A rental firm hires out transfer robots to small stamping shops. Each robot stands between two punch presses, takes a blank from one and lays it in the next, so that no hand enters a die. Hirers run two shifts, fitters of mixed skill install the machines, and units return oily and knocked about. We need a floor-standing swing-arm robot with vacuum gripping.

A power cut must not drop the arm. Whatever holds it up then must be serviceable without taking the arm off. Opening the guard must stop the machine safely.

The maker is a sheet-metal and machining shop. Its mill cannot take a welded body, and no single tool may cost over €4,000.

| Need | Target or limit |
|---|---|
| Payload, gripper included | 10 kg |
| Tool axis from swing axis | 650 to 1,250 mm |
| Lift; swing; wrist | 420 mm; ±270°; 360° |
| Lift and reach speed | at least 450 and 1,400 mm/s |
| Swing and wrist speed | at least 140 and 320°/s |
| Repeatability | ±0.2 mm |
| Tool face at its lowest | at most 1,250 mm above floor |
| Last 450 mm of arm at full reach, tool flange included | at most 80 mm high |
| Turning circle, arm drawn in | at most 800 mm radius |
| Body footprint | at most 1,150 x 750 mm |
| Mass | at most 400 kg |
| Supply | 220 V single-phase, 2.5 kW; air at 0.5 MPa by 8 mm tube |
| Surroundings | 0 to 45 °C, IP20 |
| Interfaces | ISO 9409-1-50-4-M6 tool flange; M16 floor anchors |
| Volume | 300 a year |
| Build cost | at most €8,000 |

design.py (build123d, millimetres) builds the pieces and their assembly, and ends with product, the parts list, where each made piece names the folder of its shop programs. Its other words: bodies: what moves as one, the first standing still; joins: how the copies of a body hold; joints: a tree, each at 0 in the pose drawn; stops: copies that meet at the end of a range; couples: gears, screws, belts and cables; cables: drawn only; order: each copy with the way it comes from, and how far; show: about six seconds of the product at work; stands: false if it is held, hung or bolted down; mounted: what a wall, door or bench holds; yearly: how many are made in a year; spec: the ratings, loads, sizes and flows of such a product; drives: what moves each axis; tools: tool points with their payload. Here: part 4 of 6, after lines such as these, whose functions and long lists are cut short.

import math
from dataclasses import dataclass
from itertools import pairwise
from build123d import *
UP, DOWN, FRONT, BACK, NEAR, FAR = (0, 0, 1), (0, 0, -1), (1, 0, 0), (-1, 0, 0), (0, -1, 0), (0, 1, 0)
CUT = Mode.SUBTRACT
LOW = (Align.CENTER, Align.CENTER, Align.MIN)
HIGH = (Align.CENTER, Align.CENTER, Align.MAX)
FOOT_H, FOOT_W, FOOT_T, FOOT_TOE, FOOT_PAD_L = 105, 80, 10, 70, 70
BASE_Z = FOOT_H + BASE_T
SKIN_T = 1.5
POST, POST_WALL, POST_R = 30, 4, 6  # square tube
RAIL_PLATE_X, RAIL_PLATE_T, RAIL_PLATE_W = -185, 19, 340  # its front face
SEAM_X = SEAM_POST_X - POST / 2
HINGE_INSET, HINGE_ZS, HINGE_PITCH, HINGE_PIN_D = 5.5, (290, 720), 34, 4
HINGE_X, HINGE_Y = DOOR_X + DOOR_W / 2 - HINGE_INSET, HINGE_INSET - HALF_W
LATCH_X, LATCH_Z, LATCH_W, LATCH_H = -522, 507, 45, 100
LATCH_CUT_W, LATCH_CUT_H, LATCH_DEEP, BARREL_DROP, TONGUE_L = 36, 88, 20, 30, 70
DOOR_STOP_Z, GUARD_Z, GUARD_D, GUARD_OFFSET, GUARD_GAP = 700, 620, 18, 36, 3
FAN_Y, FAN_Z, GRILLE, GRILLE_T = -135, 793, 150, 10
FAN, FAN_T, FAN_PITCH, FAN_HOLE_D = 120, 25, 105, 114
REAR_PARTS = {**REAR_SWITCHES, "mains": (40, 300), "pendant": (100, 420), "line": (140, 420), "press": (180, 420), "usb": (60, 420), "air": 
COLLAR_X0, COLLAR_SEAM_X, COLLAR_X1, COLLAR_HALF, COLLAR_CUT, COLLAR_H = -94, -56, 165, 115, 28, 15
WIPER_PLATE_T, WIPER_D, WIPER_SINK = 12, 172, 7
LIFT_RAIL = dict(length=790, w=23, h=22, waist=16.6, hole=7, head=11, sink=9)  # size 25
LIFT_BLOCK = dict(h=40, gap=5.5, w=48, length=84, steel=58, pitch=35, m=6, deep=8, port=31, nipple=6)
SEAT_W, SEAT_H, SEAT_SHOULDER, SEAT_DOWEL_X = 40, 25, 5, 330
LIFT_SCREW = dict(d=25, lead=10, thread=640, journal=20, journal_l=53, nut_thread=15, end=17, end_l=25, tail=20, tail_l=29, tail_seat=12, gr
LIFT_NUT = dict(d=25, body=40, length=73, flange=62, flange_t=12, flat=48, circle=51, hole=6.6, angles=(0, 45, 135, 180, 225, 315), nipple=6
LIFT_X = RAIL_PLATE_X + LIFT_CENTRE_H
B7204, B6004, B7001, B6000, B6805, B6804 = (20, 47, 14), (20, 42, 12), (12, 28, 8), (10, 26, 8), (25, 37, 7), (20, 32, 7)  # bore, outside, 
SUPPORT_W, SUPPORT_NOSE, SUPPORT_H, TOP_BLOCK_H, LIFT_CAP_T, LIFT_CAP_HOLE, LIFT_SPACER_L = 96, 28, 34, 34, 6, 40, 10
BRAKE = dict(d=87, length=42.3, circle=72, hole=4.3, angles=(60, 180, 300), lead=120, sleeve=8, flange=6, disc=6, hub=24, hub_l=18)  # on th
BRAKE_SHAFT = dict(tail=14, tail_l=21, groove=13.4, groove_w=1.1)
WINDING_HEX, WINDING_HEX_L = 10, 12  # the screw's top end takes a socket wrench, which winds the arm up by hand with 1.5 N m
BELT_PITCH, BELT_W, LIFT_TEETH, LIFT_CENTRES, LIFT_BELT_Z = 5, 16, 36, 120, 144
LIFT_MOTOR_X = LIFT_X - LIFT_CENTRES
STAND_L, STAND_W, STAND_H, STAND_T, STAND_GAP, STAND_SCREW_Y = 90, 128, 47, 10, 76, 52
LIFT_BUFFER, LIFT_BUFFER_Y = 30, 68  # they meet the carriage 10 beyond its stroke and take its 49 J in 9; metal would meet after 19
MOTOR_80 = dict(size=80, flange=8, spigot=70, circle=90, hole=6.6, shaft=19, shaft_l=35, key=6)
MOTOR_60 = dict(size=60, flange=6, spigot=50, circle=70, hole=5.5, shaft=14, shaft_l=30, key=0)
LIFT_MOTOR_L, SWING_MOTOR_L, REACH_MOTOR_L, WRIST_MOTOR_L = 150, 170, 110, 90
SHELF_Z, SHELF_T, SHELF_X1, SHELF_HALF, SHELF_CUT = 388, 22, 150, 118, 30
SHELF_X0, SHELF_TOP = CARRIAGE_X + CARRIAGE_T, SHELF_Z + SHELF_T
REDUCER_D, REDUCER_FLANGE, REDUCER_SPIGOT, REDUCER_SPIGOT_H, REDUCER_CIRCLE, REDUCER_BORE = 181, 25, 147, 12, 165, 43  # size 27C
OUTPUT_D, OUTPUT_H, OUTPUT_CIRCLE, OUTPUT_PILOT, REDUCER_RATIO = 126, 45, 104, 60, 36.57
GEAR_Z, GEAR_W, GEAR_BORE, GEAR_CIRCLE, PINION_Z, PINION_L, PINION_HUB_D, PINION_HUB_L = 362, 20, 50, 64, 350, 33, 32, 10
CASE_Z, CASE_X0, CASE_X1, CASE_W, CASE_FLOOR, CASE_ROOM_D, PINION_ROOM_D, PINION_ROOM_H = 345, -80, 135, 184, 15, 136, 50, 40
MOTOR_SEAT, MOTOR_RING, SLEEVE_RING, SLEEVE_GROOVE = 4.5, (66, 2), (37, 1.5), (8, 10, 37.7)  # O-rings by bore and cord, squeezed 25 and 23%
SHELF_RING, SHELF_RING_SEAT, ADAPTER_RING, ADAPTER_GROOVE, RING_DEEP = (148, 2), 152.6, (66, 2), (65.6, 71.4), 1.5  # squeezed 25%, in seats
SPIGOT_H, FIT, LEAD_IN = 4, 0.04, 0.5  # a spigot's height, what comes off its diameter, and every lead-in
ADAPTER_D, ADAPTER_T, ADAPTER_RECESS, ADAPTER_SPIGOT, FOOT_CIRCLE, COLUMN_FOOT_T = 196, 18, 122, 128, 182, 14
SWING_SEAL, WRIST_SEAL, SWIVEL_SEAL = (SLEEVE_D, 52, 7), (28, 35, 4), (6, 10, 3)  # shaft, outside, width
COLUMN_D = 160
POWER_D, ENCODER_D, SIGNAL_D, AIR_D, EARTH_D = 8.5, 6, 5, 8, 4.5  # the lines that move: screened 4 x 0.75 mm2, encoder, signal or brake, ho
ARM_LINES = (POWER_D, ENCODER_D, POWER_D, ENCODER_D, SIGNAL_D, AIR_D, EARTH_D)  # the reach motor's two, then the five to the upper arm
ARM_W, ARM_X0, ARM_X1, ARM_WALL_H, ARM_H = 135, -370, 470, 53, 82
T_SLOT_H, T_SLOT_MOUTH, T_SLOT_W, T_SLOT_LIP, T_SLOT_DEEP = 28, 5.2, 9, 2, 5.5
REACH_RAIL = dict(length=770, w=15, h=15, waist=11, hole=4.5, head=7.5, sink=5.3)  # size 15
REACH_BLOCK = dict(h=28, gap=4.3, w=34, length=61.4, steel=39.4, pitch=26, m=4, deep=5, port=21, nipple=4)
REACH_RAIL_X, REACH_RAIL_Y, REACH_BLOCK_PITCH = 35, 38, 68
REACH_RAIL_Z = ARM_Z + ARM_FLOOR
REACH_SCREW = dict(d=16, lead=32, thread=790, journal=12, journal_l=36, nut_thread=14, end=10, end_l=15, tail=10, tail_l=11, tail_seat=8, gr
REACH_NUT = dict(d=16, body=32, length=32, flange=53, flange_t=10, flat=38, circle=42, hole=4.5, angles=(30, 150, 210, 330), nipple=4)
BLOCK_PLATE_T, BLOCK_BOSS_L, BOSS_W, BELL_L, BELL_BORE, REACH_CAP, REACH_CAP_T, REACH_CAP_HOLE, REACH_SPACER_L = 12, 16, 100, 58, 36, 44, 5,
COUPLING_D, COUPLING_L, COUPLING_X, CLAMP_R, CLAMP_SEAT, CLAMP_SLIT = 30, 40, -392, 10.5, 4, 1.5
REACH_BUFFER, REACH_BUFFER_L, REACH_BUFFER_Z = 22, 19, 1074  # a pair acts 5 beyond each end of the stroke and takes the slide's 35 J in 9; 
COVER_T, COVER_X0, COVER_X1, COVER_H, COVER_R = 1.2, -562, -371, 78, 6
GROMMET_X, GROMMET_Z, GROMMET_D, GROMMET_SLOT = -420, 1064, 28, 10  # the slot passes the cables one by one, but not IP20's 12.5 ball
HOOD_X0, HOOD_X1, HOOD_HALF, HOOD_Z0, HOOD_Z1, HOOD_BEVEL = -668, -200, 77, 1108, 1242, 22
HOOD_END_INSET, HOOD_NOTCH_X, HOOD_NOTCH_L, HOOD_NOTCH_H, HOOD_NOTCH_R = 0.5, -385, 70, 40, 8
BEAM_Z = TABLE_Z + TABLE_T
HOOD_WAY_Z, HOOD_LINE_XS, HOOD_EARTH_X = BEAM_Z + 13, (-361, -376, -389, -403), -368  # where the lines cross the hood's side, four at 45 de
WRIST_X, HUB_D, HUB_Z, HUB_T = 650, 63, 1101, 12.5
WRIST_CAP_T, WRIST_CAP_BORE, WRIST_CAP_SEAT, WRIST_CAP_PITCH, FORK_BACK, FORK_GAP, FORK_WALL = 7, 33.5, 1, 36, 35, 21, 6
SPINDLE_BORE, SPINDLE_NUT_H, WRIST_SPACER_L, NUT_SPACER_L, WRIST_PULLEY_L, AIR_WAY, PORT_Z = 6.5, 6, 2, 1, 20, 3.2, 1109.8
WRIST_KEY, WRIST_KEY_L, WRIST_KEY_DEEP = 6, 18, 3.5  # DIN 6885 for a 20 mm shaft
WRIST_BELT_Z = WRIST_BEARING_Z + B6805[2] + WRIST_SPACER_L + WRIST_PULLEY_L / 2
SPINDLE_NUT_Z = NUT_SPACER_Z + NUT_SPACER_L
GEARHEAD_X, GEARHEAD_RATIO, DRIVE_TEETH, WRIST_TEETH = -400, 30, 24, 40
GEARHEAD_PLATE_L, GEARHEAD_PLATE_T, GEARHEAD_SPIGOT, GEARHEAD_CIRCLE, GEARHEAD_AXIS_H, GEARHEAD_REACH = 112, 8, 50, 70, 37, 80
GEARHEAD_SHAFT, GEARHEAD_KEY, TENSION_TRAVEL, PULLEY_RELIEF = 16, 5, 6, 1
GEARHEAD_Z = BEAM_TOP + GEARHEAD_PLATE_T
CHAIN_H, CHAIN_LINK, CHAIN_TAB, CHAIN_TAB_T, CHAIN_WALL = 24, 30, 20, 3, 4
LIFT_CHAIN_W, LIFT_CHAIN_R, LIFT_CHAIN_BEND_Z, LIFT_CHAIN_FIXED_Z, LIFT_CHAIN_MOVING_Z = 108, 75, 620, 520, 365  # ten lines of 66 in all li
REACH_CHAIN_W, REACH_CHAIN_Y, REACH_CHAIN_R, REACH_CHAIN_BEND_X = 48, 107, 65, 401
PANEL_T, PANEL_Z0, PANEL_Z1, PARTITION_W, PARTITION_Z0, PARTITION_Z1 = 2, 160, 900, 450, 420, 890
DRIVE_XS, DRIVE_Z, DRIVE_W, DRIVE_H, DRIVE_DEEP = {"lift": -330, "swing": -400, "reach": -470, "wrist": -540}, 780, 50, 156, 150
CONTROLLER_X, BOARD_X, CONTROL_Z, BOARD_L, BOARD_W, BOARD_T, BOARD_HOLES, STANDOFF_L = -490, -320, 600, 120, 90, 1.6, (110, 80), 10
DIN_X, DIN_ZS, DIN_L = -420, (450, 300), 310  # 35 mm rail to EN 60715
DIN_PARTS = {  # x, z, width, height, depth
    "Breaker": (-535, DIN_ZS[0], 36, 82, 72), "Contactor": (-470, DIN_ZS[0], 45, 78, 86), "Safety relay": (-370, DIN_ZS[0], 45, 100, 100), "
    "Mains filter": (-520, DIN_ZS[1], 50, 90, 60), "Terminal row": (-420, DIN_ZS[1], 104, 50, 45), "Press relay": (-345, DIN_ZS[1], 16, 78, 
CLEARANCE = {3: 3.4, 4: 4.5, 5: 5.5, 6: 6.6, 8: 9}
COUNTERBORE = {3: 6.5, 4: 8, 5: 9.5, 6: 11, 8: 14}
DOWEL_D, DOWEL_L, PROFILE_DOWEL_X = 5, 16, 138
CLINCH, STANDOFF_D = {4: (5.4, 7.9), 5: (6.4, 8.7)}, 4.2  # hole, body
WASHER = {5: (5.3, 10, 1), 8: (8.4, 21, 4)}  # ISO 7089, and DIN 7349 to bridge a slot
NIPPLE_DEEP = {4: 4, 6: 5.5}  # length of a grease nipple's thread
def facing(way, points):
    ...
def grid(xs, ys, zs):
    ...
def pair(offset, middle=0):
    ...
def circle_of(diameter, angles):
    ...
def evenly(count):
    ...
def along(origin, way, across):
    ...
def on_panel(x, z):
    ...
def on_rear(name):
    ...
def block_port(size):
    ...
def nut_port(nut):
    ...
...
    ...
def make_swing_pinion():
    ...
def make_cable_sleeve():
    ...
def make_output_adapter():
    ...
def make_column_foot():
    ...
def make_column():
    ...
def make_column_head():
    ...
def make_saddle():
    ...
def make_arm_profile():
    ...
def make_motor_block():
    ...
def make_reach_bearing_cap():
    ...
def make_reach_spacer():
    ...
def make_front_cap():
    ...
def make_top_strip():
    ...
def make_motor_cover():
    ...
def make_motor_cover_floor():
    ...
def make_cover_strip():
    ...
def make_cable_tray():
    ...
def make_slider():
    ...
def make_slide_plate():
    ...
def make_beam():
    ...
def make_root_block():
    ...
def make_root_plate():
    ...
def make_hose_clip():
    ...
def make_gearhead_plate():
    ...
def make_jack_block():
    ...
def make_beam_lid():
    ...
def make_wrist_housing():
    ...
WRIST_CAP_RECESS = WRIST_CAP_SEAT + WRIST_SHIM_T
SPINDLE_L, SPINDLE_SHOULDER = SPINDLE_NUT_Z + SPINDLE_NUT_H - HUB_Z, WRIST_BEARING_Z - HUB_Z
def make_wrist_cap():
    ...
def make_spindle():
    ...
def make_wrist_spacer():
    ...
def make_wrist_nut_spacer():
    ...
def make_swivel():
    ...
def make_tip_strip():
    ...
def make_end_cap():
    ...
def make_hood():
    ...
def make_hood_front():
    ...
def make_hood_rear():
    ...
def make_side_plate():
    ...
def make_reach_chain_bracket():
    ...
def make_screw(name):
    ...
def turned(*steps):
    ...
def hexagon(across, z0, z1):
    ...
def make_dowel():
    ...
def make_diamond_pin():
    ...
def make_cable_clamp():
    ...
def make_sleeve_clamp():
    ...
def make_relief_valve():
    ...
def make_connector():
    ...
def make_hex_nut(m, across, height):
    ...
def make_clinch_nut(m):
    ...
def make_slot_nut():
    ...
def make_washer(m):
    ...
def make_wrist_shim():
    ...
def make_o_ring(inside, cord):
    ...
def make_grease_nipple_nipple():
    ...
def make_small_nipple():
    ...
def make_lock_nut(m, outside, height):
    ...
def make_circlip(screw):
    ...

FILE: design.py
def make_key(width, length):
    with BuildPart() as key:
        extrude(slots(Plane((0, 0, 0), x_dir=UP, z_dir=FRONT), [(0, 0)], length, width), amount=width / 2, both=True)
    return key.part


def make_square_key(width, length):
    with BuildPart() as key:
        Box(width, width, length)
    return key.part


def ring_shoulder(bearing):
    return bearing[0] + 0.32 * (bearing[1] - bearing[0])


def raceway(bearing, play):
    d, _, width = bearing
    top, floor = ring_shoulder(bearing) + play, (d + 2 * ring_shoulder(bearing)) / 3 + play
    return [(top, 0.3 * width + play), (floor, 0.4 * width + play), (floor, 0.6 * width - play), (top, 0.7 * width - play)]


def make_inner_ring(bearing):
    d, _, width = bearing
    return turned((d, 0, 0.3), (ring_shoulder(bearing), 0), *raceway(bearing, 0), (ring_shoulder(bearing), width), (d, width, 0.3))


def make_outer_ring(bearing):
    d, outside, width = bearing
    inside, land = ring_shoulder(bearing) + 0.05, outside + d - ring_shoulder(bearing)
    return turned((inside, 0.3), (land, 0.3), (land, 0), (outside, 0, 0.3), (outside, width, 0.3), (land, width), (land, width - 0.3), (inside, width - 0.3), *raceway(bearing, 0.05)[::-1])


def make_lip_seal(seal):
    d, outside, width = seal
    rim, k = outside + 0.25, min(1, (outside - d) / 10)  # its rubber rim is made over size, ISO 6194
    return turned((d + 2 * k, 0), (rim, 0, 0.3), (rim, width), (outside - 2.5 * k, width), (outside - 2.5 * k, 1.5 * k), (d + 4 * k, 1.5 * k), (d + 3 * k, width - 0.5), (d + k, width - 0.5), (d - 0.1, width - 0.5 - k))


def make_wiper():
    height = WIPER_SINK + COLLAR_H - SKIN_T - WIPER_PLATE_T
    return turned((COLUMN_D + 2, 0), (WIPER_D, 0, 0.5), (WIPER_D, height), (COLUMN_D + 3, height), (COLUMN_D - 0.1, height - 0.5), (COLUMN_D - 0.1, height - 1.5))


BUFFER_STUD = 8


def make_buffer(d, height, m):
    return turned((0, -BUFFER_STUD), (m, -BUFFER_STUD, 0.5), (m, 0), (d, 0), (d, height, 2), (0, height))


def make_notch_plate():
    def layer(wider, y0, y1):
        with BuildSketch(Plane.XZ.offset(-y1)) as outline:
            RectangleRounded(HOOD_NOTCH_L + 2 * wider, 2 * (HOOD_NOTCH_H + wider), HOOD_NOTCH_R + wider)
        extrude(outline.sketch, amount=y1 - y0)

    with BuildPart() as plate:  # the middle sheet fills the hood's notch, the outer two grip its edge; a slit, not drawn, runs from each hole to the lower edge, so that the plate goes down over the cables
        layer(4, -COVER_T - 1.5, -COVER_T)
        layer(0, -COVER_T, 0)
        layer(4, 0, 1.5)
        for x, d in zip(HOOD_LINE_XS, ARM_LINES[2:6]):
            sink([along((x, HOOD_HALF, HOOD_WAY_Z), (1, 1, 0), UP)], NOTCH_PLATE_AT, d + 1, 24, -12)
        sink([along((HOOD_EARTH_X, HOOD_HALF, HOOD_WAY_Z + 8), FAR, UP)], NOTCH_PLATE_AT, EARTH_D + 1, 24, -12)
        split(bisect_by=Plane.XY.offset(BEAM_Z + 0.5 - HOOD_Z0))
    return plate.part


def make_grommet():
    return turned((GROMMET_D - 6, -COVER_T - 2.5, 1), (GROMMET_D + 4, -COVER_T - 2.5, 1.5), (GROMMET_D + 4, -COVER_T), (GROMMET_D, -COVER_T), (GROMMET_D, 0), (GROMMET_D + 4, 0), (GROMMET_D + 4, 2.5, 1.5), (GROMMET_D - 6, 2.5, 1))


def rail_section(rail, play):
    w, waist, h = rail["w"] / 2 + play, rail["waist"] / 2 + play, rail["h"]
    return shape(mirrored([(w, -play), (w, 0.45 * h), (waist, 0.58 * h), (waist, 0.68 * h), (w, 0.8 * h), (w, 0.95 * h + play), (w - 0.05 * h, h + play)]), Plane.YZ)


def make_rail(rail):
    with BuildPart() as bar:
        extrude(rail_section(rail, 0), amount=rail["length"] / 2, both=True)
        with Locations(*[(x, 0, rail["h"]) for x in RAIL_HOLE_STEPS]):
            CounterBoreHole(rail["hole"] / 2, rail["head"] / 2, rail["sink"])
    return bar.part


def block_holes(size):
    return [Pos(*spot) for spot in grid(pair(size["pitch"] / 2), pair(size["pitch"] / 2), [size["h"]])]


def make_rail_block(rail, size):
    with BuildPart() as runner:
        block(pair(size["steel"] / 2), pair(size["w"] / 2), (size["gap"], size["h"]))
        block(pair(size["length"] / 2), pair(size["w"] / 2 - 0.5), (size["gap"], size["h"] - 1.5))
        extrude(rail_section(rail, 0.15), amount=size["length"] / 2, both=True, mode=CUT)
        sink(block_holes(size), Pos(), size["m"], size["deep"])
        sink([block_port(size)], Pos(), size["nipple"], NIPPLE_DEEP[size["nipple"]] + 2)
    return runner.part


LIFT_KEY, LIFT_KEY_DEEP, LIFT_KEY_L, BRAKE_KEY_L = 5, 3, 20, 16

def make_ball_screw(s, lift=False):
    nut_end, drive_end, tail = -s["journal_l"], -s["journal_l"] - s["end_l"], s["thread"]
    run_out, end = nut_end + s["nut_thread"], tail + s["tail_l"]

    def grooved(shaft, start, seat):
        z0, z1 = start + seat, start + seat + shaft["groove_w"]
        return [(shaft["tail"], start), (shaft["tail"], z0), (shaft["groove"], z0), (shaft["groove"], z1), (shaft["tail"], z1), (shaft["tail"], start + shaft["tail_l"], 0.5)]

    ends = grooved(s, tail, s["tail_seat"]) + (grooved(BRAKE_SHAFT, end, BRAKE["hub_l"]) if lift else [])
    with BuildPart() as screw:
        revolve(shape(stepped(
            (0, drive_end), (s["end"], drive_end, 0.5), (s["end"], nut_end), (s["journal"], nut_end, 0.5), (s["journal"], run_out), (s["journal"] - 1.4, run_out), (s["journal"] - 1.4, run_out + 1.5), (s["journal"], run_out + 1.5),
            (s["journal"], 0), (s["d"], 0, 0.5), (s["d"], tail, 0.5), *ends, (0, ends[-1][1])), Plane.XZ))
        if lift:
            hexagon(WINDING_HEX, ends[-1][1], ends[-1][1] + WINDING_HEX_L)
            for d, z, length in ((s["end"], drive_end + s["end_l"] / 2, LIFT_KEY_L), (BRAKE_SHAFT["tail"], end + BRAKE["hub_l"] / 2, BRAKE_KEY_L)):
                extrude(slots(Plane((d / 2 - LIFT_KEY_DEEP, 0, z), x_dir=UP, z_dir=FRONT), [(0, 0)], length, LIFT_KEY), amount=LIFT_KEY, mode=CUT)
    return screw.part


def make_brake_body():
    b = BRAKE
    with BuildPart() as body:
        rod(b["d"], 0, b["flange"] - 0.1)
        rod(b["d"], b["flange"] + b["disc"] + 0.1, b["length"])
        chamfer(body.edges().group_by(Axis.Z)[-1], 0.8)
        with Locations(*circle_of(b["circle"], b["angles"])):
            Cylinder(b["sleeve"] / 2, b["length"] / 2, align=LOW)
            Cylinder(b["hole"] / 2, b["length"], align=LOW, mode=CUT)
        rod(b["hub"] + 1, 0, b["length"], mode=CUT)
    return body.part


def make_brake_rotor():
    b, shaft = BRAKE, BRAKE_SHAFT["tail"]
    with BuildPart() as rotor:
        rod(b["circle"] - b["sleeve"] - 2, 0, b["disc"])
        rod(b["hub"], 0, b["hub_l"])
        rod(shaft, 0, b["hub_l"], mode=CUT)
        block((0, shaft / 2 + 2.3), pair(LIFT_KEY / 2), (0, b["hub_l"]), CUT)
    return rotor.part


def make_ball_nut(n):
    with BuildPart() as nut:
        rod(n["flange"], -n["flange_t"], 0)
        block(pair(n["flange"] / 2), pair(n["flat"] / 2), (-n["flange_t"], 0), Mode.INTERSECT)
        rod(n["body"], 0, n["length"])
        chamfer(nut.edges().group_by(Axis.Z)[-1], 0.8)
        sink(circle_of(n["circle"], n["angles"]), Pos(), n["hole"], n["flange_t"])
        sink([nut_port(n)], Pos(), n["nipple"], NIPPLE_DEEP[n["nipple"]] + 2)
        rod(n["d"], -n["flange_t"], n["length"], mode=CUT)
    return nut.part


PLUG_H, POWER_PLUG, ENCODER_PLUG, ENCODER_L = 14, 45, 13, 26  # the plugs' places from a motor's rear end


def make_servo_stator(frame, length):
    size = frame["size"]
    with BuildPart() as stator:
        with BuildSketch():
            RectangleRounded(size, size, 4)
        extrude(amount=-frame["flange"])
        cut = size - math.sqrt(2) * (frame["circle"] / 2 - 6)
        extrude(shape(plan(-size / 2, size / 2, size / 2, cut, cut)), amount=ENCODER_L - length)
        rod(frame["circle"] - 14, -length, ENCODER_L - length)
        rod(frame["spigot"] - FIT, 0, 3)
        for z in (POWER_PLUG, ENCODER_PLUG):
            block((0, size / 2 + PLUG_H), pair(9), pair(9, z - length))
        rod(frame["shaft"] + 0.2, 10 - length, 3, mode=CUT)
        rod(0.55 * size + 1, ENCODER_L + 20 - length, -15, mode=CUT)
        sink(circle_of(frame["circle"], evenly(4)), Pos(), frame["hole"], frame["flange"])
    return stator.part


def make_servo_rotor(frame, length):
    with BuildPart() as rotor:
        rod(frame["shaft"], 11 - length, frame["shaft_l"])
        chamfer(rotor.edges().group_by(Axis.Z)[-1], 0.5)
        rod(0.55 * frame["size"], ENCODER_L + 20.1 - length, -15.1)
        if frame["key"]:
            block((0, frame["shaft"] / 2 + 2.5), pair(frame["key"] / 2), (9, frame["shaft_l"] - 1))
    return rotor.part


BELT_LAND, BELT_BACK, BELT_TOOTH = 0.61, 0.9, ((-1.8, 0), (-1.25, 1.2), (1.25, 1.2), (1.8, 0))  # AT5, from the pitch line


def pitch_radius(teeth):
    return teeth * BELT_PITCH / (2 * math.pi)


def make_pulley(teeth, shaft, key, hub=True):
    top, (face, cheek) = pitch_radius(teeth) - BELT_LAND, (BELT_W / 2 + 1, 1.5) if hub else (BELT_W / 2 + 0.5, 1)
    with BuildPart() as pulley:
        with BuildSketch():
            Circle(top)
            with PolarLocations(top, teeth):
                Polygon((0.2, -2.05), (0.2, 2.05), (-1.35, 1.35), (-1.35, -1.35), align=None, mode=CUT)
        extrude(amount=face, both=True)
        rod(2 * top + 5.5, -face - cheek, -face)
        rod(2 * top + 5.5, face, face + cheek)
        if hub:
            rod(shaft + 13, face, 18)
            sink(facing(NEAR, [(0, -shaft / 2 - 7, 14)]), Pos(), 5, 9)
        else:
            rod(shaft + 7, *pair(WRIST_PULLEY_L / 2))
        rod(shaft, -20, 20, mode=CUT)
        block((0, shaft / 2 + 2.8), pair(key / 2), pair(20), CUT)
    return pulley.part


def make_belt(small, large, centres):
    r1, r2 = pitch_radius(small), pitch_radius(large)
    lean = math.asin((r2 - r1) / centres)
    first, run, last = r1 * (math.pi / 2 - lean), centres * math.cos(lean), r2 * (math.pi / 2 + lean)
    half = first + run + last
    teeth = round(2 * half / BELT_PITCH)

    def point(s, h):  # s along the pitch line from behind the small pulley, h outside it
        side, s = (1, s) if s <= half else (-1, 2 * half - s)
        angle = s / r1 if s < first else math.pi / 2 - lean + max(0, s - first - run) / r2
        share = min(max((s - first) / run, 0), 1)
        radius = r1 + (r2 - r1) * share + h
        return (centres * share - radius * math.cos(angle), side * radius * math.sin(angle))

    inside = [point(2 * half * k / teeth + u, -BELT_LAND - depth) for k in range(teeth) for u, depth in BELT_TOOTH]
    with BuildLine() as back:
        a, b = point(first, BELT_BACK), point(first + run, BELT_BACK)
        Line(a, b)
        ThreePointArc(b, point(half, BELT_BACK), (b[0], -b[1]))
        Line((b[0], -b[1]), (a[0], -a[1]))
        ThreePointArc((a[0], -a[1]), point(0, BELT_BACK), a)
    with BuildPart() as belt:
        extrude(Pos(0, 0, -BELT_W / 2) * Face(back.wire(), [Wire.make_polygon(inside)]), amount=BELT_W, dir=UP)
    return belt.part


def slit_clamp(at, name, zs):
    """The slit of a clamping hub, and the holes of the screws across it."""
    for z0, z1 in zs:
        block((0, COUPLING_D), pair(CLAMP_SLIT / 2), (z0, z1), CUT)
    clear(at, name)
    sink(SCREWS[name].seats, at, COUNTERBORE[3] - 0.7, 12, -12)
    sink(SCREWS[name].seats, at, 3, 18)


def make_coupling():
    motor, screw, half = MOTOR_60["shaft"], REACH_SCREW["end"], COUPLING_L / 2
    with BuildPart() as coupling:
        revolve(shape(stepped(
            (motor, -COUPLING_L), (COUPLING_D, -COUPLING_L, 1), (COUPLING_D, -half - 3), (COUPLING_D - 6, -half - 3), (COUPLING_D - 6, 3 - half), (COUPLING_D, 3 - half), (COUPLING_D, 0, 1), (screw, 0), (screw, -14), (motor, -14)), Plane.XZ))
        slit_clamp(COUPLING_AT, "Coupling screw", [(-COUPLING_L, -half - 3), (3 - half, 0)])
    return coupling.part


def make_reducer_case():
    with BuildPart() as case:
        rod(REDUCER_D, 0, REDUCER_FLANGE)
        rod(REDUCER_SPIGOT - FIT, -REDUCER_SPIGOT_H, REDUCER_FLANGE + REDUCER_SPIGOT_H)
        rod(OUTPUT_D, -REDUCER_SPIGOT_H, OUTPUT_H, mode=CUT)
        rod(OUTPUT_D + 8, 0, REDUCER_FLANGE, mode=CUT)
        clear(REDUCER_AT, "Reducer screw")
    return case.part


def make_reducer_output():
    with BuildPart() as output:
        rod(OUTPUT_D - 0.1, 1 - REDUCER_SPIGOT_H, OUTPUT_H)
        rod(OUTPUT_D + 7.9, 0.05, REDUCER_FLANGE - 0.05)
        for d, z0, z1 in ((REDUCER_BORE, 0, OUTPUT_H), (56, -REDUCER_SPIGOT_H, 30), (62, 0, 10), (OUTPUT_PILOT, OUTPUT_H - SPIGOT_H, OUTPUT_H)):
            rod(d, z0, z1, mode=CUT)
        tap(REDUCER_AT, "Adapter screw")
        ream(REDUCER_AT, "Adapter dowel")
    return output.part


def make_reducer_input():
    face = GEAR_Z + GEAR_W - SHELF_TOP
    with BuildPart() as shaft:
        for d, z0, z1 in ((GEAR_BORE - FIT, face - 6, face), (76, face, -REDUCER_SPIGOT_H), (55.9, face, 29), (61.9, 0.05, 9.95)):
            rod(d, z0, z1)
        rod(REDUCER_BORE, face - 6, 30, mode=CUT)
        tap(REDUCER_AT, "Gear screw")
    return shaft.part


GEARHEAD_IN = Pos(-GEARHEAD_REACH, 0, GEARHEAD_AXIS_H) * Rot(0, 90, 0) * FLIP


def make_gearhead_case():
    half = MOTOR_60["size"] / 2
    with BuildPart() as case:
        rod(GEARHEAD_SPIGOT - FIT, -3, 0)
        block(pair(half), pair(half), (0, GEARHEAD_AXIS_H + half))
        block((-GEARHEAD_REACH, 12 - GEARHEAD_REACH), pair(half), pair(half, GEARHEAD_AXIS_H))
        with Locations(GEARHEAD_IN):
            Cylinder(25, GEARHEAD_REACH, align=HIGH)
        for d, depth, start in ((MOTOR_60["spigot"], SPIGOT_H, 0), (BELL_BORE, 20, 0), (24, GEARHEAD_REACH - 10, 0), (30, 10, 35)):
            sink([GEARHEAD_IN], Pos(), d, depth, start)
        rod(GEARHEAD_SHAFT + 0.1, -3, 10, mode=CUT)
        rod(30, 10, 55, mode=CUT)
        rod(44, 14, GEARHEAD_AXIS_H - 11, mode=CUT)
        sink(SCREWS["Input clamp screw"].seats, GEARHEAD_AT, 6.6, 30, -30)
        tap(GEARHEAD_AT, "Gearhead screw", "Wrist motor screw")
    return case.part


def make_gearhead_output():
    end = WRIST_BELT_Z - 9 - GEARHEAD_Z
    with BuildPart() as shaft:
        rod(GEARHEAD_SHAFT, end, 11)
        rod(29.8, 10.05, 54.95)
        rod(43.8, 14.1, GEARHEAD_AXIS_H - 12.1)  # crown wheel
        block((0, GEARHEAD_SHAFT / 2 + 2), pair(GEARHEAD_KEY / 2), (end + 1, end + 26))
    return shaft.part


def make_gearhead_input():
    shaft, tip = MOTOR_60["shaft"], GEARHEAD_REACH - 15.1
    with BuildPart() as pinion:
        revolve(shape(stepped(
            (shaft, 6), (COUPLING_D, 6), (COUPLING_D, 18), (23.9, 18), (23.9, 35.05), (29.9, 35.05), (29.9, 44.95), (23.9, 44.95), (23.9, tip), (0, tip), (0, MOTOR_60["shaft_l"] + 1), (shaft, MOTOR_60["shaft_l"] + 1)), Plane.XZ))
        slit_clamp(WRIST_MOTOR_AT, "Input clamp screw", [(6, 20)])
    return pinion.part


def make_chain_end(width, at, screws):
    with BuildPart() as end:  # a drag chain's first link, with its foot
        extrude(shape([(0, -CHAIN_H / 2), (CHAIN_LINK, -CHAIN_H / 2), (CHAIN_LINK, CHAIN_H / 2), (0, CHAIN_H / 2)], corner=2), amount=width / 2, both=True)
        block((0, CHAIN_LINK), pair(CHAIN_H / 2 - CHAIN_TAB_T), pair(width / 2 - CHAIN_WALL), CUT)
        block((-CHAIN_TAB, 2), (-CHAIN_H / 2, CHAIN_TAB_T - CHAIN_H / 2), pair(width / 2))
        clear(at, screws)
    return end.part


def make_hinge_frame_leaf():
    face = SEAM_X - SKIN_T - HINGE_X
    with BuildPart() as leaf:
        block((face - 6, face), (3, 19), pair(25))
        extrude(shape([(-4.5, 0), (0.5, 0), (0.5, 9.5), (face, 9.5), (face, 14.5), (-4.5, 14.5)]), amount=-12)
        rod(7.6, -12, 0)
        rod(HINGE_PIN_D - 0.04, -12, 0, mode=CUT)
        tap(HINGES_AT[0], "Hinge screw")
    return leaf.part


def make_hinge_door_leaf():
    with BuildPart() as leaf:
        block((-30, -5), (SKIN_T - HINGE_INSET, -1), (0, 30))
        block((-5, 0), (SKIN_T - HINGE_INSET, -1), (0, 12))
        rod(7.6, 0, 12)
        rod(HINGE_PIN_D + 0.1, 0, 12, mode=CUT)
    return leaf.part


def make_hinge_pin():
    return turned((0, -12), (HINGE_PIN_D, -12, 0.5), (HINGE_PIN_D, 12.2), (7, 12.2), (7, 14, 0.5), (0, 14))


TONGUE_Z = -POST - SKIN_T


def make_latch_housing():
    with BuildPart() as housing:
        with BuildSketch():
            RectangleRounded(LATCH_W, LATCH_H, 3)
        extrude(amount=3)
        block(pair(LATCH_CUT_W / 2), pair(LATCH_CUT_H / 2), (-LATCH_DEEP, 0))
        rod(24, TONGUE_Z + 0.1, 0, y=-BARREL_DROP)
        block(pair(15), (-17, 41), (-5, 3), CUT)
        block(pair(13), (-6, 40), (-5, 2))  # the flush grip
        rod(16, TONGUE_Z, 3, y=-BARREL_DROP, mode=CUT)
        rod(20, 0, 3, y=-BARREL_DROP, mode=CUT)
        tap(LATCH_AT, "Latch screw")
    return housing.part


def make_latch_barrel():
    with BuildPart() as barrel:
        rod(19.8, 0, 3)
        rod(15.9, TONGUE_Z, 0)
        block(pair(4), pair(4), (TONGUE_Z - 3, TONGUE_Z))
        block(pair(1), pair(5), (-3, 3), CUT)
        sink(SCREWS["Tongue screw"].seats, BARREL_AT, 5, 13)
    return barrel.part


def make_latch_tongue():
    with BuildPart() as tongue:
        extrude(slots(Plane.XY.offset(TONGUE_Z), [(5 - TONGUE_L / 2, 0)], TONGUE_L + 10, 20), amount=-3)
        block(pair(4.05), pair(4.05), (TONGUE_Z - 3, TONGUE_Z), CUT)
    return tongue.part


def make_latch_bracket():
    with BuildPart() as bracket:
        block(pair(LATCH_CUT_W / 2 + 3), (-12, 42), (-LATCH_DEEP - 2, -SKIN_T))
        block(pair(LATCH_CUT_W / 2 + 1), (-12, 42), (-LATCH_DEEP, 0), CUT)
        clear(LATCH_AT, "Latch screw")
    return bracket.part


def make_guard_switch():
    with BuildPart() as switch:  # its nose faces the shut door
        block((-8, GUARD_OFFSET + 15), pair(17), (0, 3))
        rod(GUARD_D, GUARD_GAP - POST, 25, x=GUARD_OFFSET)
        with Locations((GUARD_OFFSET, 0, 1.5)):
            Cylinder(GUARD_D / 2 + 4, 11)  # its two nuts set the gap
        clear(GUARD_AT, "Guard screw")
    return switch.part


def make_fan_grille():
    with BuildPart() as grille:
        with BuildSketch():
            RectangleRounded(GRILLE, GRILLE, 5)
        extrude(amount=3)
        rod(FAN_HOLE_D, 0, 3, mode=CUT)
        for y in range(-66, 67, 15):  # louvres
            extrude(shape([(y + 6, 3), (y + 3, 3), (y - 6, GRILLE_T), (y - 3, GRILLE_T)], Plane.YZ), amount=GRILLE / 2 - 2, both=True)
        clear(FAN_AT, "Fan screw")
        sink(SCREWS["Fan screw"].seats, FAN_AT, 9.5, GRILLE_T, -GRILLE_T)
    return grille.part


def make_fan():
    with BuildPart() as fan:
        block(pair(FAN / 2), pair(FAN / 2), (-SKIN_T - FAN_T, -SKIN_T))
        rod(FAN_HOLE_D, -SKIN_T - FAN_T, 0, mode=CUT)
        rod(44, -SKIN_T - FAN_T, -4)
        with Locations((0, 0, -FAN_T)):
            with PolarLocations(39, 4, 45):
                Box(42, 5, 3)
        with Locations(*[Rot(0, 0, angle) * Pos(37, 0, -13) * Rot(35, 0, 0) for angle in evenly(7)]):
            Box(34, 22, 1.2)
        sink(SCREWS["Fan screw"].seats, FAN_AT, 4.3, SCREWS["Fan screw"].grip)
    return fan.part


PANEL_THREAD, PANEL_BODY, SWITCH_BODY, G_QUARTER = 22, 30, 47, 13.157  # the air inlet takes a G1/4 fitting


def panel_part(*front, body=PANEL_BODY):
    return turned((0, -body), (20, -body, 1), (20, -12), (PANEL_THREAD, -12), (PANEL_THREAD, 0), *front)


def make_panel_socket():
    return panel_part((28, 0), (28, 3), (22, 3), (22, 12), (17, 12), (17, 3), (0, 3))


def make_air_inlet():
    return turned((6, -PANEL_BODY), (16, -PANEL_BODY, 1), (16, -12), (PANEL_THREAD, -12), (PANEL_THREAD, 0), (28, 0), (28, 10, 1), (G_QUARTER, 10), (G_QUARTER, 0), (6, 0))


def make_air_fitting():
    with BuildPart() as fitting:  # the supply's tube pushes in past the release ring at its outer end
        revolve(shape(stepped((0, -8), (G_QUARTER, -8, 0.8), (G_QUARTER, 0), (15, 0), (15, 14), (13, 14), (13, 17, 0.5), (0, 17)), Plane.XZ))
        hexagon(17, 0, 6)
        rod(6, -8, 17, mode=CUT)
        rod(AIR_D + 0.2, -1, 17, mode=CUT)
    return fitting.part


def make_stop_button():
    return panel_part((29.5, 0), (29.5, 11), (20, 11), (20, 20), (40, 20), (40, 39, 8), (0, 39), body=SWITCH_BODY)


def make_release_button():
    return panel_part((29.5, 0), (29.5, 18, 1), (24, 18), (24, 11), (22, 11), (22, 12, 0.5), (0, 12), body=SWITCH_BODY)  # sunk in its guard ring


def make_mode_switch():
    with BuildPart() as switch:  # with its key drawn out
        add(panel_part((29.5, 0), (29.5, 11, 1), (20, 11), (20, 22, 1), (0, 22), body=SWITCH_BODY))
        block(pair(1), pair(4), (12, 22), CUT)
    return switch.part


def make_main_switch():
    with BuildPart() as switch:
        add(panel_part((44, 0), (44, 8, 1), (30, 8), (30, 14), (0, 14), body=SWITCH_BODY))
        block(pair(5), pair(19), (14, 28))
    return switch.part


def make_servo_drive():
    with BuildPart() as drive:
        block(pair(DRIVE_W / 2), pair(92), (0, 3))
        block(pair(DRIVE_W / 2), pair(DRIVE_H / 2), (3, DRIVE_DEEP))
        with Locations(*[(-DRIVE_W / 2, 0, z) for z in range(15, DRIVE_DEEP - 30, 12)]):  # heat sink
            Box(20, DRIVE_H, 8, mode=CUT)
        for x, y0, y1 in ((-12, -70, 10), (12, -70, -40), (12, -25, 35), (0, 50, 70)):  # plugs and display
            block(pair(7, x), (y0, y1), (DRIVE_DEEP, DRIVE_DEEP + 8))
        sink([Pos(0, y, 3) for y in pair(86)], Pos(), CLEARANCE[4], 3)
    return drive.part


CONTROLLER_DEEP = 40


def make_controller():
    with BuildPart() as controller:
        block(pair(90), pair(55), (0, 3))
        block(pair(77), pair(55), (3, CONTROLLER_DEEP))
        for x in (-54, -18, 18, 54):
            for y in pair(40):
                block(pair(14, x), pair(6, y), (CONTROLLER_DEEP, CONTROLLER_DEEP + 6))
        sink([Pos(x, 0, 3) for x in pair(84)], Pos(), CLEARANCE[4], 3)
    return controller.part


def make_din_rail():
    with BuildPart() as rail:
        extrude(shape(mirrored([(13.5, 0), (13.5, 6.5), (17.5, 6.5), (17.5, 7.5), (12.5, 7.5), (12.5, 1)]), Plane.YZ), amount=DIN_L / 2, both=True)
        sink([Pos(x, 0, 1) for x in pair(DIN_L / 2 - 8)], Pos(), CLEARANCE[4], 1)
    return rail.part


def make_din_part(name):
    _, _, width, height, depth = DIN_PARTS[name]
    half = [(17.5, 7.5), (17.5, 6.5), (15.5, 6.5), (15.5, 3), (height / 2, 3), (height / 2, depth - 15), (height / 4, depth - 15), (height / 4, depth)]
    with BuildPart() as part:
        extrude(shape(mirrored(half), Plane.YZ), amount=width / 2, both=True)
        ways = max(2, width // 13)
        sink([Pos(width * ((k + 0.5) / ways - 0.5), y, depth - 15) for k in range(ways) for y in pair(0.38 * height)], Pos(), 5, 3)  # terminals
    return part.part


def make_standoff():
    return turned((3, 0), (STANDOFF_D, 0), (STANDOFF_D, PANEL_T + STANDOFF_L), (3, PANEL_T + STANDOFF_L))


def make_earth_lug():
    with BuildPart() as lug:
        rod(12, 0, 1)
        block((0, 12), pair(3), (0, 1))
        block((10, 20), pair(3), (0, 6))
        rod(6.4, 0, 1, mode=CUT)
    return lug.part


def make_regulator():
    with BuildPart() as regulator:
        block(pair(22), (20, 63), (0, 3))
        block(pair(20), (-5, 35), (3, 50))
        with Locations(Pos(0, 0, 27) * Rot(90, 0, 0)):
            Cylinder(17, 75, align=LOW)  # bowl
            Cylinder(9, 75, align=HIGH)  # knob
        rod(36, 50, 64, y=15)  # gauge
        block(pair(30), (9, 21), (21, 33))  # elbows
        sink([Pos(x, 55, 3) for x in pair(14)], Pos(), CLEARANCE[4], 3)
    return regulator.part


def make_resistor():
    with BuildPart() as resistor:
        block(pair(20), pair(92), (0, 3))
        block(pair(20), pair(75), (3, 20))
        sink([Pos(0, y, 3) for y in pair(85)], Pos(), CLEARANCE[4], 3)
    return resistor.part


EJECTOR_L = 84


def make_ejector():
    with BuildPart() as ejector:
        block(pair(54), pair(10), (0, 5))
        block(pair(EJECTOR_L / 2), pair(10), (5, 48))
        for x0, x1 in ((-38, 0), (2, 38)):  # supply valve with the switch, and blow-off valve
            block((x0, x1), pair(8), (48, 62))
        clear(EJECTOR_AT, "Ejector screw")
    return ejector.part


FITTING_L = 11


def make_hose_fitting():
    with BuildPart() as fitting:
        revolve(shape(stepped((0, -4), (5, -4, 0.4), (5, 3), (4, 3), (4, 6), (4.8, 6), (3.9, FITTING_L), (0, FITTING_L)), Plane.XZ))
        hexagon(7, 0, 3)
        rod(3, -4, FITTING_L, mode=CUT)
    return fitting.part


def copies(piece, places):
    return [place * piece for place in places]


def fitted(name):
    return copies(make_screw(name), SCREWS[name].seats)


def on_each(places, shift):
    return [place * shift for place in places]


def pinned(name):
    return copies(make_dowel() if name in DOWELS else make_diamond_pin(), on_each(PINS[name], Pos(0, 0, -DOWEL_L / 2)))


def washers(name):
    m = SCREWS[name].m
    return copies(make_washer(m), on_each(SCREWS[name].seats, Pos(0, 0, -WASHER[m][2])))


def stacked(shoulder, bearing):
    return [shoulder * Pos(0, 0, -k * bearing[2]) for k in (1, 2)]


def on_din(name):
    return on_panel(*DIN_PARTS[name][:2])


if __name__ == "__main__":
    assembly = Compound(children=[
        BASE_AT * make_base_plate(),  # Base plate-1
        *copies(make_foot(), FEET_AT),  # Foot
        *copies(make_foot_pad(), [place * Pos(0, 0, FOOT_H - FOOT_T) for place in FEET_AT]),  # Foot pad
        *copies(make_seam_post(), SEAM_POSTS_AT),  # Seam post
        *copies(make_rear_post(), REAR_POSTS_AT),  # Rear post
        *copies(make_front_post(), FRONT_POSTS_AT),  # Front post
        RAIL_PLATE_AT * make_rail_plate(),  # Rail plate-1
        *copies(make_rail_seat(), SEATS_AT),  # Rail seat
        *copies(make_cheek(), CHEEKS_AT),  # Cheek
        TOP_AT * make_top_plate(),  # Top plate-1
        *copies(make_cleat(), CLEATS_AT),  # Cleat
        SKIN_AT * make_enclosure(),  # Enclosure-1
        SKIN_AT * make_shroud_front(),  # Shroud front-1
        *copies(make_shroud_side(), SHROUD_SIDES_AT),  # Shroud side
        *copies(make_seam_strip(), STRIPS_AT),  # Seam strip
        *copies(make_shroud_tab(), TABS_AT),  # Shroud tab
        DECK_AT * make_deck(),  # Deck-1
        HATCH_AT * make_deck_lid(),  # Deck lid-1
        DOOR_AT * make_door(),  # Door-1
        WIPER_PLATE_AT * make_wiper_plate(),  # Wiper plate-1
        COLLAR_AT * make_collar_front(),  # Collar front-1
        COLLAR_AT * make_collar_rear(),  # Collar rear-1
        PANEL_AT * make_panel(),  # Panel-1
        PARTITION_AT * make_partition(),  # Partition-1
        BOARD_AT * make_io_board(),  # IO board-1
        LIFT_SCREW_AT * make_lift_bearing_block(),  # Lift bearing block-1
        LIFT_SCREW_AT * make_lift_bearing_cap(),  # Lift bearing cap-1
        LIFT_TAIL_AT * make_lift_top_block(),  # Lift top block-1
        LIFT_SCREW_AT * Pos(0, 0, -2 * B7204[2]) * FLIP * make_lift_spacer(),  # Lift spacer-1
        NUT_HOUSING_AT * make_nut_housing(),  # Nut housing-1
        STAND_AT * make_motor_stand(),  # Motor stand-1
        CARRIAGE_AT * make_carriage_plate(),  # Carriage plate-1
        SHELF_AT * make_shelf(),  # Shelf-1
        *copies(make_carriage_rib(), RIBS_AT),  # Carriage rib
        LIFT_BRACKET_AT * make_lift_chain_bracket(),  # Lift chain bracket-1
        CASE_AT * make_gear_case(),  # Gear case-1
        GEAR_AT * make_swing_gear(),  # Swing gear-1
        PINION_AT * make_swing_pinion(),  # Swing pinion-1
        *copies(make_cable_sleeve(), SLEEVES_AT),  # Cable sleeve
        SLEEVES_AT[1] * make_sleeve_clamp(),  # Sleeve clamp-1
        ADAPTER_AT * make_output_adapter(),  # Output adapter-1
        COLUMN_FOOT_AT * make_column_foot(),  # Column foot-1
        COLUMN_AT * make_column(),  # Column-1
        HEAD_AT * make_column_head(),  # Column head-1
        HEAD_AT * make_cable_clamp(),  # Cable clamp-1
        SADDLE_AT * make_saddle(),  # Saddle-1
        ARM_AT * make_arm_profile(),  # Arm profile-1
        MOTOR_BLOCK_AT * make_motor_block(),  # Motor block-1
        REACH_SCREW_AT * make_reach_bearing_cap(),  # Reach bearing cap-1
        REACH_SCREW_AT * Pos(0, 0, -2 * B7001[2]) * FLIP * make_reach_spacer(),  # Reach spacer-1
        FRONT_CAP_AT * make_front_cap(),  # Front cap-1
        TOP_STRIP_AT * make_top_strip(),  # Top strip-1
        COVER_AT * make_motor_cover(),  # Motor cover-1
        COVER_AT * make_motor_cover_floor(),  # Motor cover floor-1
        *copies(make_cover_strip(), COVER_STRIPS_AT),  # Cover strip
        TRAY_AT * make_cable_tray(),  # Cable tray-1
        SLIDER_AT * make_slider(),  # Slider-1
        TABLE_AT * make_slide_plate(),  # Slide plate-1
        BEAM_AT * make_beam(),  # Beam-1
        ROOT_AT * make_root_block(),  # Root block-1
        *copies(make_root_plate(), ROOT_PLATES_AT),  # Root plate
        GEARHEAD_PLATE_AT * make_gearhead_plate(),  # Gearhead plate-1
        JACK_AT * make_jack_block(),  # Jack block-1
        LID_AT * make_beam_lid(),  # Beam lid-1
        FORK_AT * make_wrist_housing(),  # Wrist housing-1
        WRIST_CAP_AT * make_wrist_cap(),  # Wrist cap-1
        SPINDLE_AT * make_spindle(),  # Spindle-1
        WRIST_BEARING_AT * Pos(0, 0, B6805[2]) * make_wrist_spacer(),  # Wrist spacer-1
        WRIST_TOP_BEARING_AT * Pos(0, 0, B6804[2]) * make_wrist_nut_spacer(),  # Wrist nut spacer-1
        SWIVEL_AT * make_swivel(),  # Swivel-1
        *copies(make_tip_strip(), TIP_STRIPS_AT),  # Tip strip
        END_CAP_AT * make_end_cap(),  # End cap-1
        HOOD_AT * make_hood(),  # Hood-1
        HOOD_FRONT_AT * make_hood_front(),  # Hood front-1
        HOOD_REAR_AT * make_hood_rear(),  # Hood rear-1

        SIDE_PLATE_AT * make_side_plate(),  # Side plate-1
        REACH_BRACKET_AT * make_reach_chain_bracket(),  # Reach chain bracket-1
        *copies(make_rail(LIFT_RAIL), on_each(SEATS_AT, Pos(0, 0, SEAT_H))),  # Lift rail
        *copies(make_rail_block(LIFT_RAIL, LIFT_BLOCK), LIFT_BLOCKS_AT),  # Lift rail block
        LIFT_SCREW_AT * make_ball_screw(LIFT_SCREW, lift=True),  # Lift ball screw-1
        LIFT_NUT_AT * make_ball_nut(LIFT_NUT),  # Lift ball nut-1
        *copies(make_inner_ring(B7204), stacked(LIFT_SCREW_AT, B7204)),  # Lift bearing inner ring
        *copies(make_outer_ring(B7204), stacked(LIFT_SCREW_AT, B7204)),  # Lift bearing outer ring
        LIFT_TAIL_AT * make_inner_ring(B6004),  # Lift top bearing inner ring-1
        LIFT_TAIL_AT * make_outer_ring(B6004),  # Lift top bearing outer ring-1
        LIFT_TAIL_AT * Pos(0, 0, B6004[2]) * make_circlip(LIFT_SCREW),  # Lift circlip-1
        BRAKE_AT * make_brake_body(),  # Lift brake body-1
        BRAKE_HUB_AT * make_brake_rotor(),  # Lift brake rotor-1
        BRAKE_HUB_AT * Pos(BRAKE_SHAFT["tail"] / 2 - LIFT_KEY_DEEP + LIFT_KEY / 2, 0, BRAKE["hub_l"] / 2) * make_key(LIFT_KEY, BRAKE_KEY_L),  # Brake key-1
        BRAKE_HUB_AT * Pos(0, 0, BRAKE["hub_l"]) * make_circlip(BRAKE_SHAFT),  # Brake circlip-1
        LIFT_SCREW_AT * Pos(0, 0, -2 * B7204[2] - LIFT_SPACER_L) * FLIP * make_lock_nut(20, 30, 11),  # Lift lock nut-1
        LIFT_SCREW_AT * Pos(LIFT_SCREW["end"] / 2 - LIFT_KEY_DEEP + LIFT_KEY / 2, 0, -LIFT_SCREW["journal_l"] - LIFT_SCREW["end_l"] / 2) * make_key(LIFT_KEY, LIFT_KEY_L),  # Lift key-1
        Pos(LIFT_X, 0, LIFT_BELT_Z) * make_pulley(LIFT_TEETH, LIFT_SCREW["end"], LIFT_KEY),  # Lift screw pulley-1
        Pos(LIFT_MOTOR_X, 0, LIFT_BELT_Z) * make_pulley(LIFT_TEETH, MOTOR_80["shaft"], MOTOR_80["key"]),  # Lift motor pulley-1
        Pos(LIFT_MOTOR_X, 0, LIFT_BELT_Z) * make_belt(LIFT_TEETH, LIFT_TEETH, LIFT_CENTRES),  # Lift belt-1
        LIFT_MOTOR_AT * make_servo_stator(MOTOR_80, LIFT_MOTOR_L),  # Lift motor stator-1
        LIFT_MOTOR_AT * HALF_TURN * make_servo_rotor(MOTOR_80, LIFT_MOTOR_L),  # Lift motor rotor-1
        along((RAIL_PLATE_X, STAND_SCREW_Y, BASE_Z + STAND_H / 2), FRONT, UP) * make_hex_nut(8, 13, 6.8),  # Jack nut-1
        *copies(make_buffer(LIFT_BUFFER, LIFT_BUFFER, 8), LIFT_BUFFERS_AT),  # Lift buffer
        *copies(make_chain_end(LIFT_CHAIN_W, LIFT_CHAIN_ENDS_AT[0], "Lift chain foot screw"), LIFT_CHAIN_ENDS_AT),  # Lift chain end
        *copies(make_connector(), CONNECTORS_AT),  # Connector
        REDUCER_AT * make_reducer_case(),  # Reducer case-1
        REDUCER_AT * make_reducer_output(),  # Reducer output-1
        REDUCER_AT * make_reducer_input(),  # Reducer input-1
        SWING_MOTOR_AT * Rot(0, 0, 90) * make_servo_stator(MOTOR_80, SWING_MOTOR_L),  # Swing motor stator-1
        PINION_AT * Pos(0, 0, CASE_Z - PINION_Z) * make_servo_rotor(MOTOR_80, SWING_MOTOR_L),  # Swing motor rotor-1
        ADAPTER_AT * Pos(0, 0, ADAPTER_T) * FLIP * make_lip_seal(SWING_SEAL),  # Swing lip seal-1
        SWING_MOTOR_AT * Pos(0, 0, (SPIGOT_H - 1 + MOTOR_SEAT) / 2) * make_o_ring(*MOTOR_RING),  # Motor O-ring-1
        CASE_AT * Pos(0, 0, sum(SLEEVE_GROOVE[:2]) / 2) * make_o_ring(*SLEEVE_RING),  # Sleeve O-ring-1
        *copies(make_o_ring(*SHELF_RING), [Pos(0, 0, z) for z in (SHELF_Z + RING_DEEP / 2, SHELF_TOP - RING_DEEP / 2)]),  # Shelf O-ring
        ADAPTER_AT * Pos(0, 0, RING_DEEP / 2) * make_o_ring(*ADAPTER_RING),  # Adapter O-ring-1
        RELIEF_AT * Pos(0, 0, -LEAD_IN) * make_relief_valve(),  # Relief valve-1
        *copies(make_grease_nipple_nipple(), NIPPLES_AT),  # Grease nipple
        *copies(make_small_nipple(), SMALL_NIPPLES_AT),  # Small grease nipple
        WIPER_PLATE_AT * Pos(0, 0, WIPER_PLATE_T - WIPER_SINK) * make_wiper(),  # Column wiper-1
        *copies(make_rail(REACH_RAIL), [Pos(REACH_RAIL_X, y, REACH_RAIL_Z) for y in pair(REACH_RAIL_Y)]),  # Reach rail
        *copies(make_rail_block(REACH_RAIL, REACH_BLOCK), REACH_BLOCKS_AT),  # Reach rail block
        REACH_SCREW_AT * make_ball_screw(REACH_SCREW),  # Reach ball screw-1
        REACH_NUT_AT * make_ball_nut(REACH_NUT),  # Reach ball nut-1
        *copies(make_inner_ring(B7001), stacked(REACH_SCREW_AT, B7001)),  # Reach bearing inner ring
        *copies(make_outer_ring(B7001), stacked(REACH_SCREW_AT, B7001)),  # Reach bearing outer ring
        REACH_TAIL_AT * make_inner_ring(B6000),  # Reach front bearing inner ring-1
        REACH_TAIL_AT * make_outer_ring(B6000),  # Reach front bearing outer ring-1
        REACH_TAIL_AT * Pos(0, 0, B6000[2]) * make_circlip(REACH_SCREW),  # Reach circlip-1
        REACH_SCREW_AT * Pos(0, 0, -2 * B7001[2] - REACH_SPACER_L) * FLIP * make_lock_nut(12, 19, 8),  # Reach lock nut-1
        COUPLING_AT * make_coupling(),  # Reach coupling-1
        REACH_MOTOR_AT * make_servo_stator(MOTOR_60, REACH_MOTOR_L),  # Reach motor stator-1
        REACH_MOTOR_AT * make_servo_rotor(MOTOR_60, REACH_MOTOR_L),  # Reach motor rotor-1
        *copies(make_buffer(REACH_BUFFER, REACH_BUFFER_L, 6), REACH_BUFFERS_AT),  # Reach buffer
        *copies(make_chain_end(REACH_CHAIN_W, REACH_CHAIN_ENDS_AT[0], "Reach chain foot screw"), REACH_CHAIN_ENDS_AT),  # Reach chain end
        along((GROMMET_X, ARM_W / 2, GROMMET_Z), FAR, FRONT) * make_grommet(),  # Grommet-1
        *copies(make_slot_nut(), [along(seat.position - Vector(0, SKIN_T + T_SLOT_LIP, 0), FAR, FRONT) for seat in SCREWS["Tray screw"].seats]),  # Slot nut
        *copies(make_clinch_nut(4), TRAY_NUTS_AT),  # Tray nut
        *copies(make_clinch_nut(4), PANEL_NUTS_AT),  # Panel clinch nut
        *copies(make_clinch_nut(4), PARTITION_NUTS_AT),  # Partition nut
        *copies(make_clinch_nut(4), LIFT_BRACKET_NUTS_AT),  # Lift bracket nut
        *copies(make_clinch_nut(4), REACH_BRACKET_NUTS_AT),  # Reach bracket nut
        NOTCH_PLATE_AT * make_notch_plate(),  # Notch plate-1
        *washers("Stand screw"),  # Stand washer
        *washers("Gearhead plate screw"),  # Gearhead washer
        GEARHEAD_AT * make_gearhead_case(),  # Gearhead case-1
        GEARHEAD_AT * make_gearhead_output(),  # Gearhead output-1
        WRIST_MOTOR_AT * make_gearhead_input(),  # Gearhead input-1
        WRIST_MOTOR_AT * make_servo_stator(MOTOR_60, WRIST_MOTOR_L),  # Wrist motor stator-1
        WRIST_MOTOR_AT * make_servo_rotor(MOTOR_60, WRIST_MOTOR_L),  # Wrist motor rotor-1
        Pos(GEARHEAD_X, 0, WRIST_BELT_Z) * make_pulley(DRIVE_TEETH, GEARHEAD_SHAFT, GEARHEAD_KEY),  # Drive pulley-1
        Pos(WRIST_X, 0, WRIST_BELT_Z) * make_pulley(WRIST_TEETH, B6804[0], WRIST_KEY, hub=False),  # Wrist pulley-1
        Pos(GEARHEAD_X, 0, WRIST_BELT_Z) * make_belt(DRIVE_TEETH, WRIST_TEETH, WRIST_X - GEARHEAD_X),  # Wrist belt-1
        Pos(WRIST_X + B6804[0] / 2 - WRIST_KEY_DEEP + WRIST_KEY / 2, 0, WRIST_BELT_Z) * make_square_key(WRIST_KEY, WRIST_KEY_L),  # Wrist key-1
        WRIST_BEARING_AT * make_inner_ring(B6805),  # Wrist bearing inner ring-1
        WRIST_BEARING_AT * make_outer_ring(B6805),  # Wrist bearing outer ring-1
        WRIST_CAP_AT * Pos(0, 0, -WRIST_CAP_RECESS) * make_wrist_shim(),  # Wrist shim-1
        WRIST_TOP_BEARING_AT * make_inner_ring(B6804),  # Wrist top bearing inner ring-1
        WRIST_TOP_BEARING_AT * make_outer_ring(B6804),  # Wrist top bearing outer ring-1
        Pos(WRIST_X, 0, SPINDLE_NUT_Z) * make_lock_nut(B6804[0], 32, SPINDLE_NUT_H),  # Wrist lock nut-1
        SPINDLE_AT * Pos(0, 0, SPINDLE_L - SWIVEL_SEAL[2]) * make_lip_seal(SWIVEL_SEAL),  # Swivel seal-1
        WRIST_CAP_AT * Pos(0, 0, -WRIST_CAP_T) * make_lip_seal(WRIST_SEAL),  # Wrist lip seal-1
        FITTING_AT * make_hose_fitting(),  # Hose fitting-1
        CLIP_AT * make_hose_clip(),  # Hose clip-1
        EJECTOR_AT * make_ejector(),  # Vacuum ejector-1
        *copies(make_hinge_frame_leaf(), HINGES_AT),  # Hinge frame leaf
        *copies(make_hinge_door_leaf(), HINGES_AT),  # Hinge door leaf
        *copies(make_hinge_pin(), HINGES_AT),  # Hinge pin
        LATCH_AT * make_latch_housing(),  # Latch housing-1
        LATCH_AT * make_latch_bracket(),  # Latch bracket-1
        BARREL_AT * make_latch_barrel(),  # Latch barrel-1
        BARREL_AT * make_latch_tongue(),  # Latch tongue-1
        *copies(make_clinch_nut(5), ENCLOSURE_NUTS_AT),  # Enclosure nut
        GUARD_AT * make_guard_switch(),  # Guard switch-1
        FAN_AT * make_fan_grille(),  # Fan grille-1
        FAN_AT * make_fan(),  # Fan-1
        *copies(make_hex_nut(4, 7, 3.2), behind(0, "Fan screw")),  # Fan nut
        on_rear("switch") * make_main_switch(),  # Main switch-1
        on_rear("stop") * make_stop_button(),  # Stop button-1
        on_rear("mode") * make_mode_switch(),  # Mode switch-1
        *copies(make_release_button(), [on_rear(name) for name in ("lift release", "swing release")]),  # Brake release button
        on_rear("mains") * make_panel_socket(),  # Mains socket-1
        *copies(make_panel_socket(), [on_rear(name) for name in ("pendant", "line", "press")]),  # Signal socket
        on_rear("usb") * make_panel_socket(),  # USB socket-1
        on_rear("air") * make_air_inlet(),  # Air inlet-1
        on_rear("air") * Pos(0, 0, 10) * make_air_fitting(),  # Air fitting-1
        *copies(make_hex_nut(PANEL_THREAD, 27, 5), [on_rear(name) * Pos(0, 0, -SKIN_T) * FLIP for name in REAR_PARTS]),  # Panel nut
        on_panel(DRIVE_XS["lift"], DRIVE_Z) * make_servo_drive(),  # Lift servo drive-1
        on_panel(DRIVE_XS["swing"], DRIVE_Z) * make_servo_drive(),  # Swing servo drive-1
        on_panel(DRIVE_XS["reach"], DRIVE_Z) * make_servo_drive(),  # Reach servo drive-1
        on_panel(DRIVE_XS["wrist"], DRIVE_Z) * make_servo_drive(),  # Wrist servo drive-1
        on_panel(CONTROLLER_X, CONTROL_Z) * make_controller(),  # Controller-1
        *copies(make_din_rail(), [on_panel(DIN_X, z) for z in DIN_ZS]),  # DIN rail
        on_din("Breaker") * make_din_part("Breaker"),  # Breaker-1
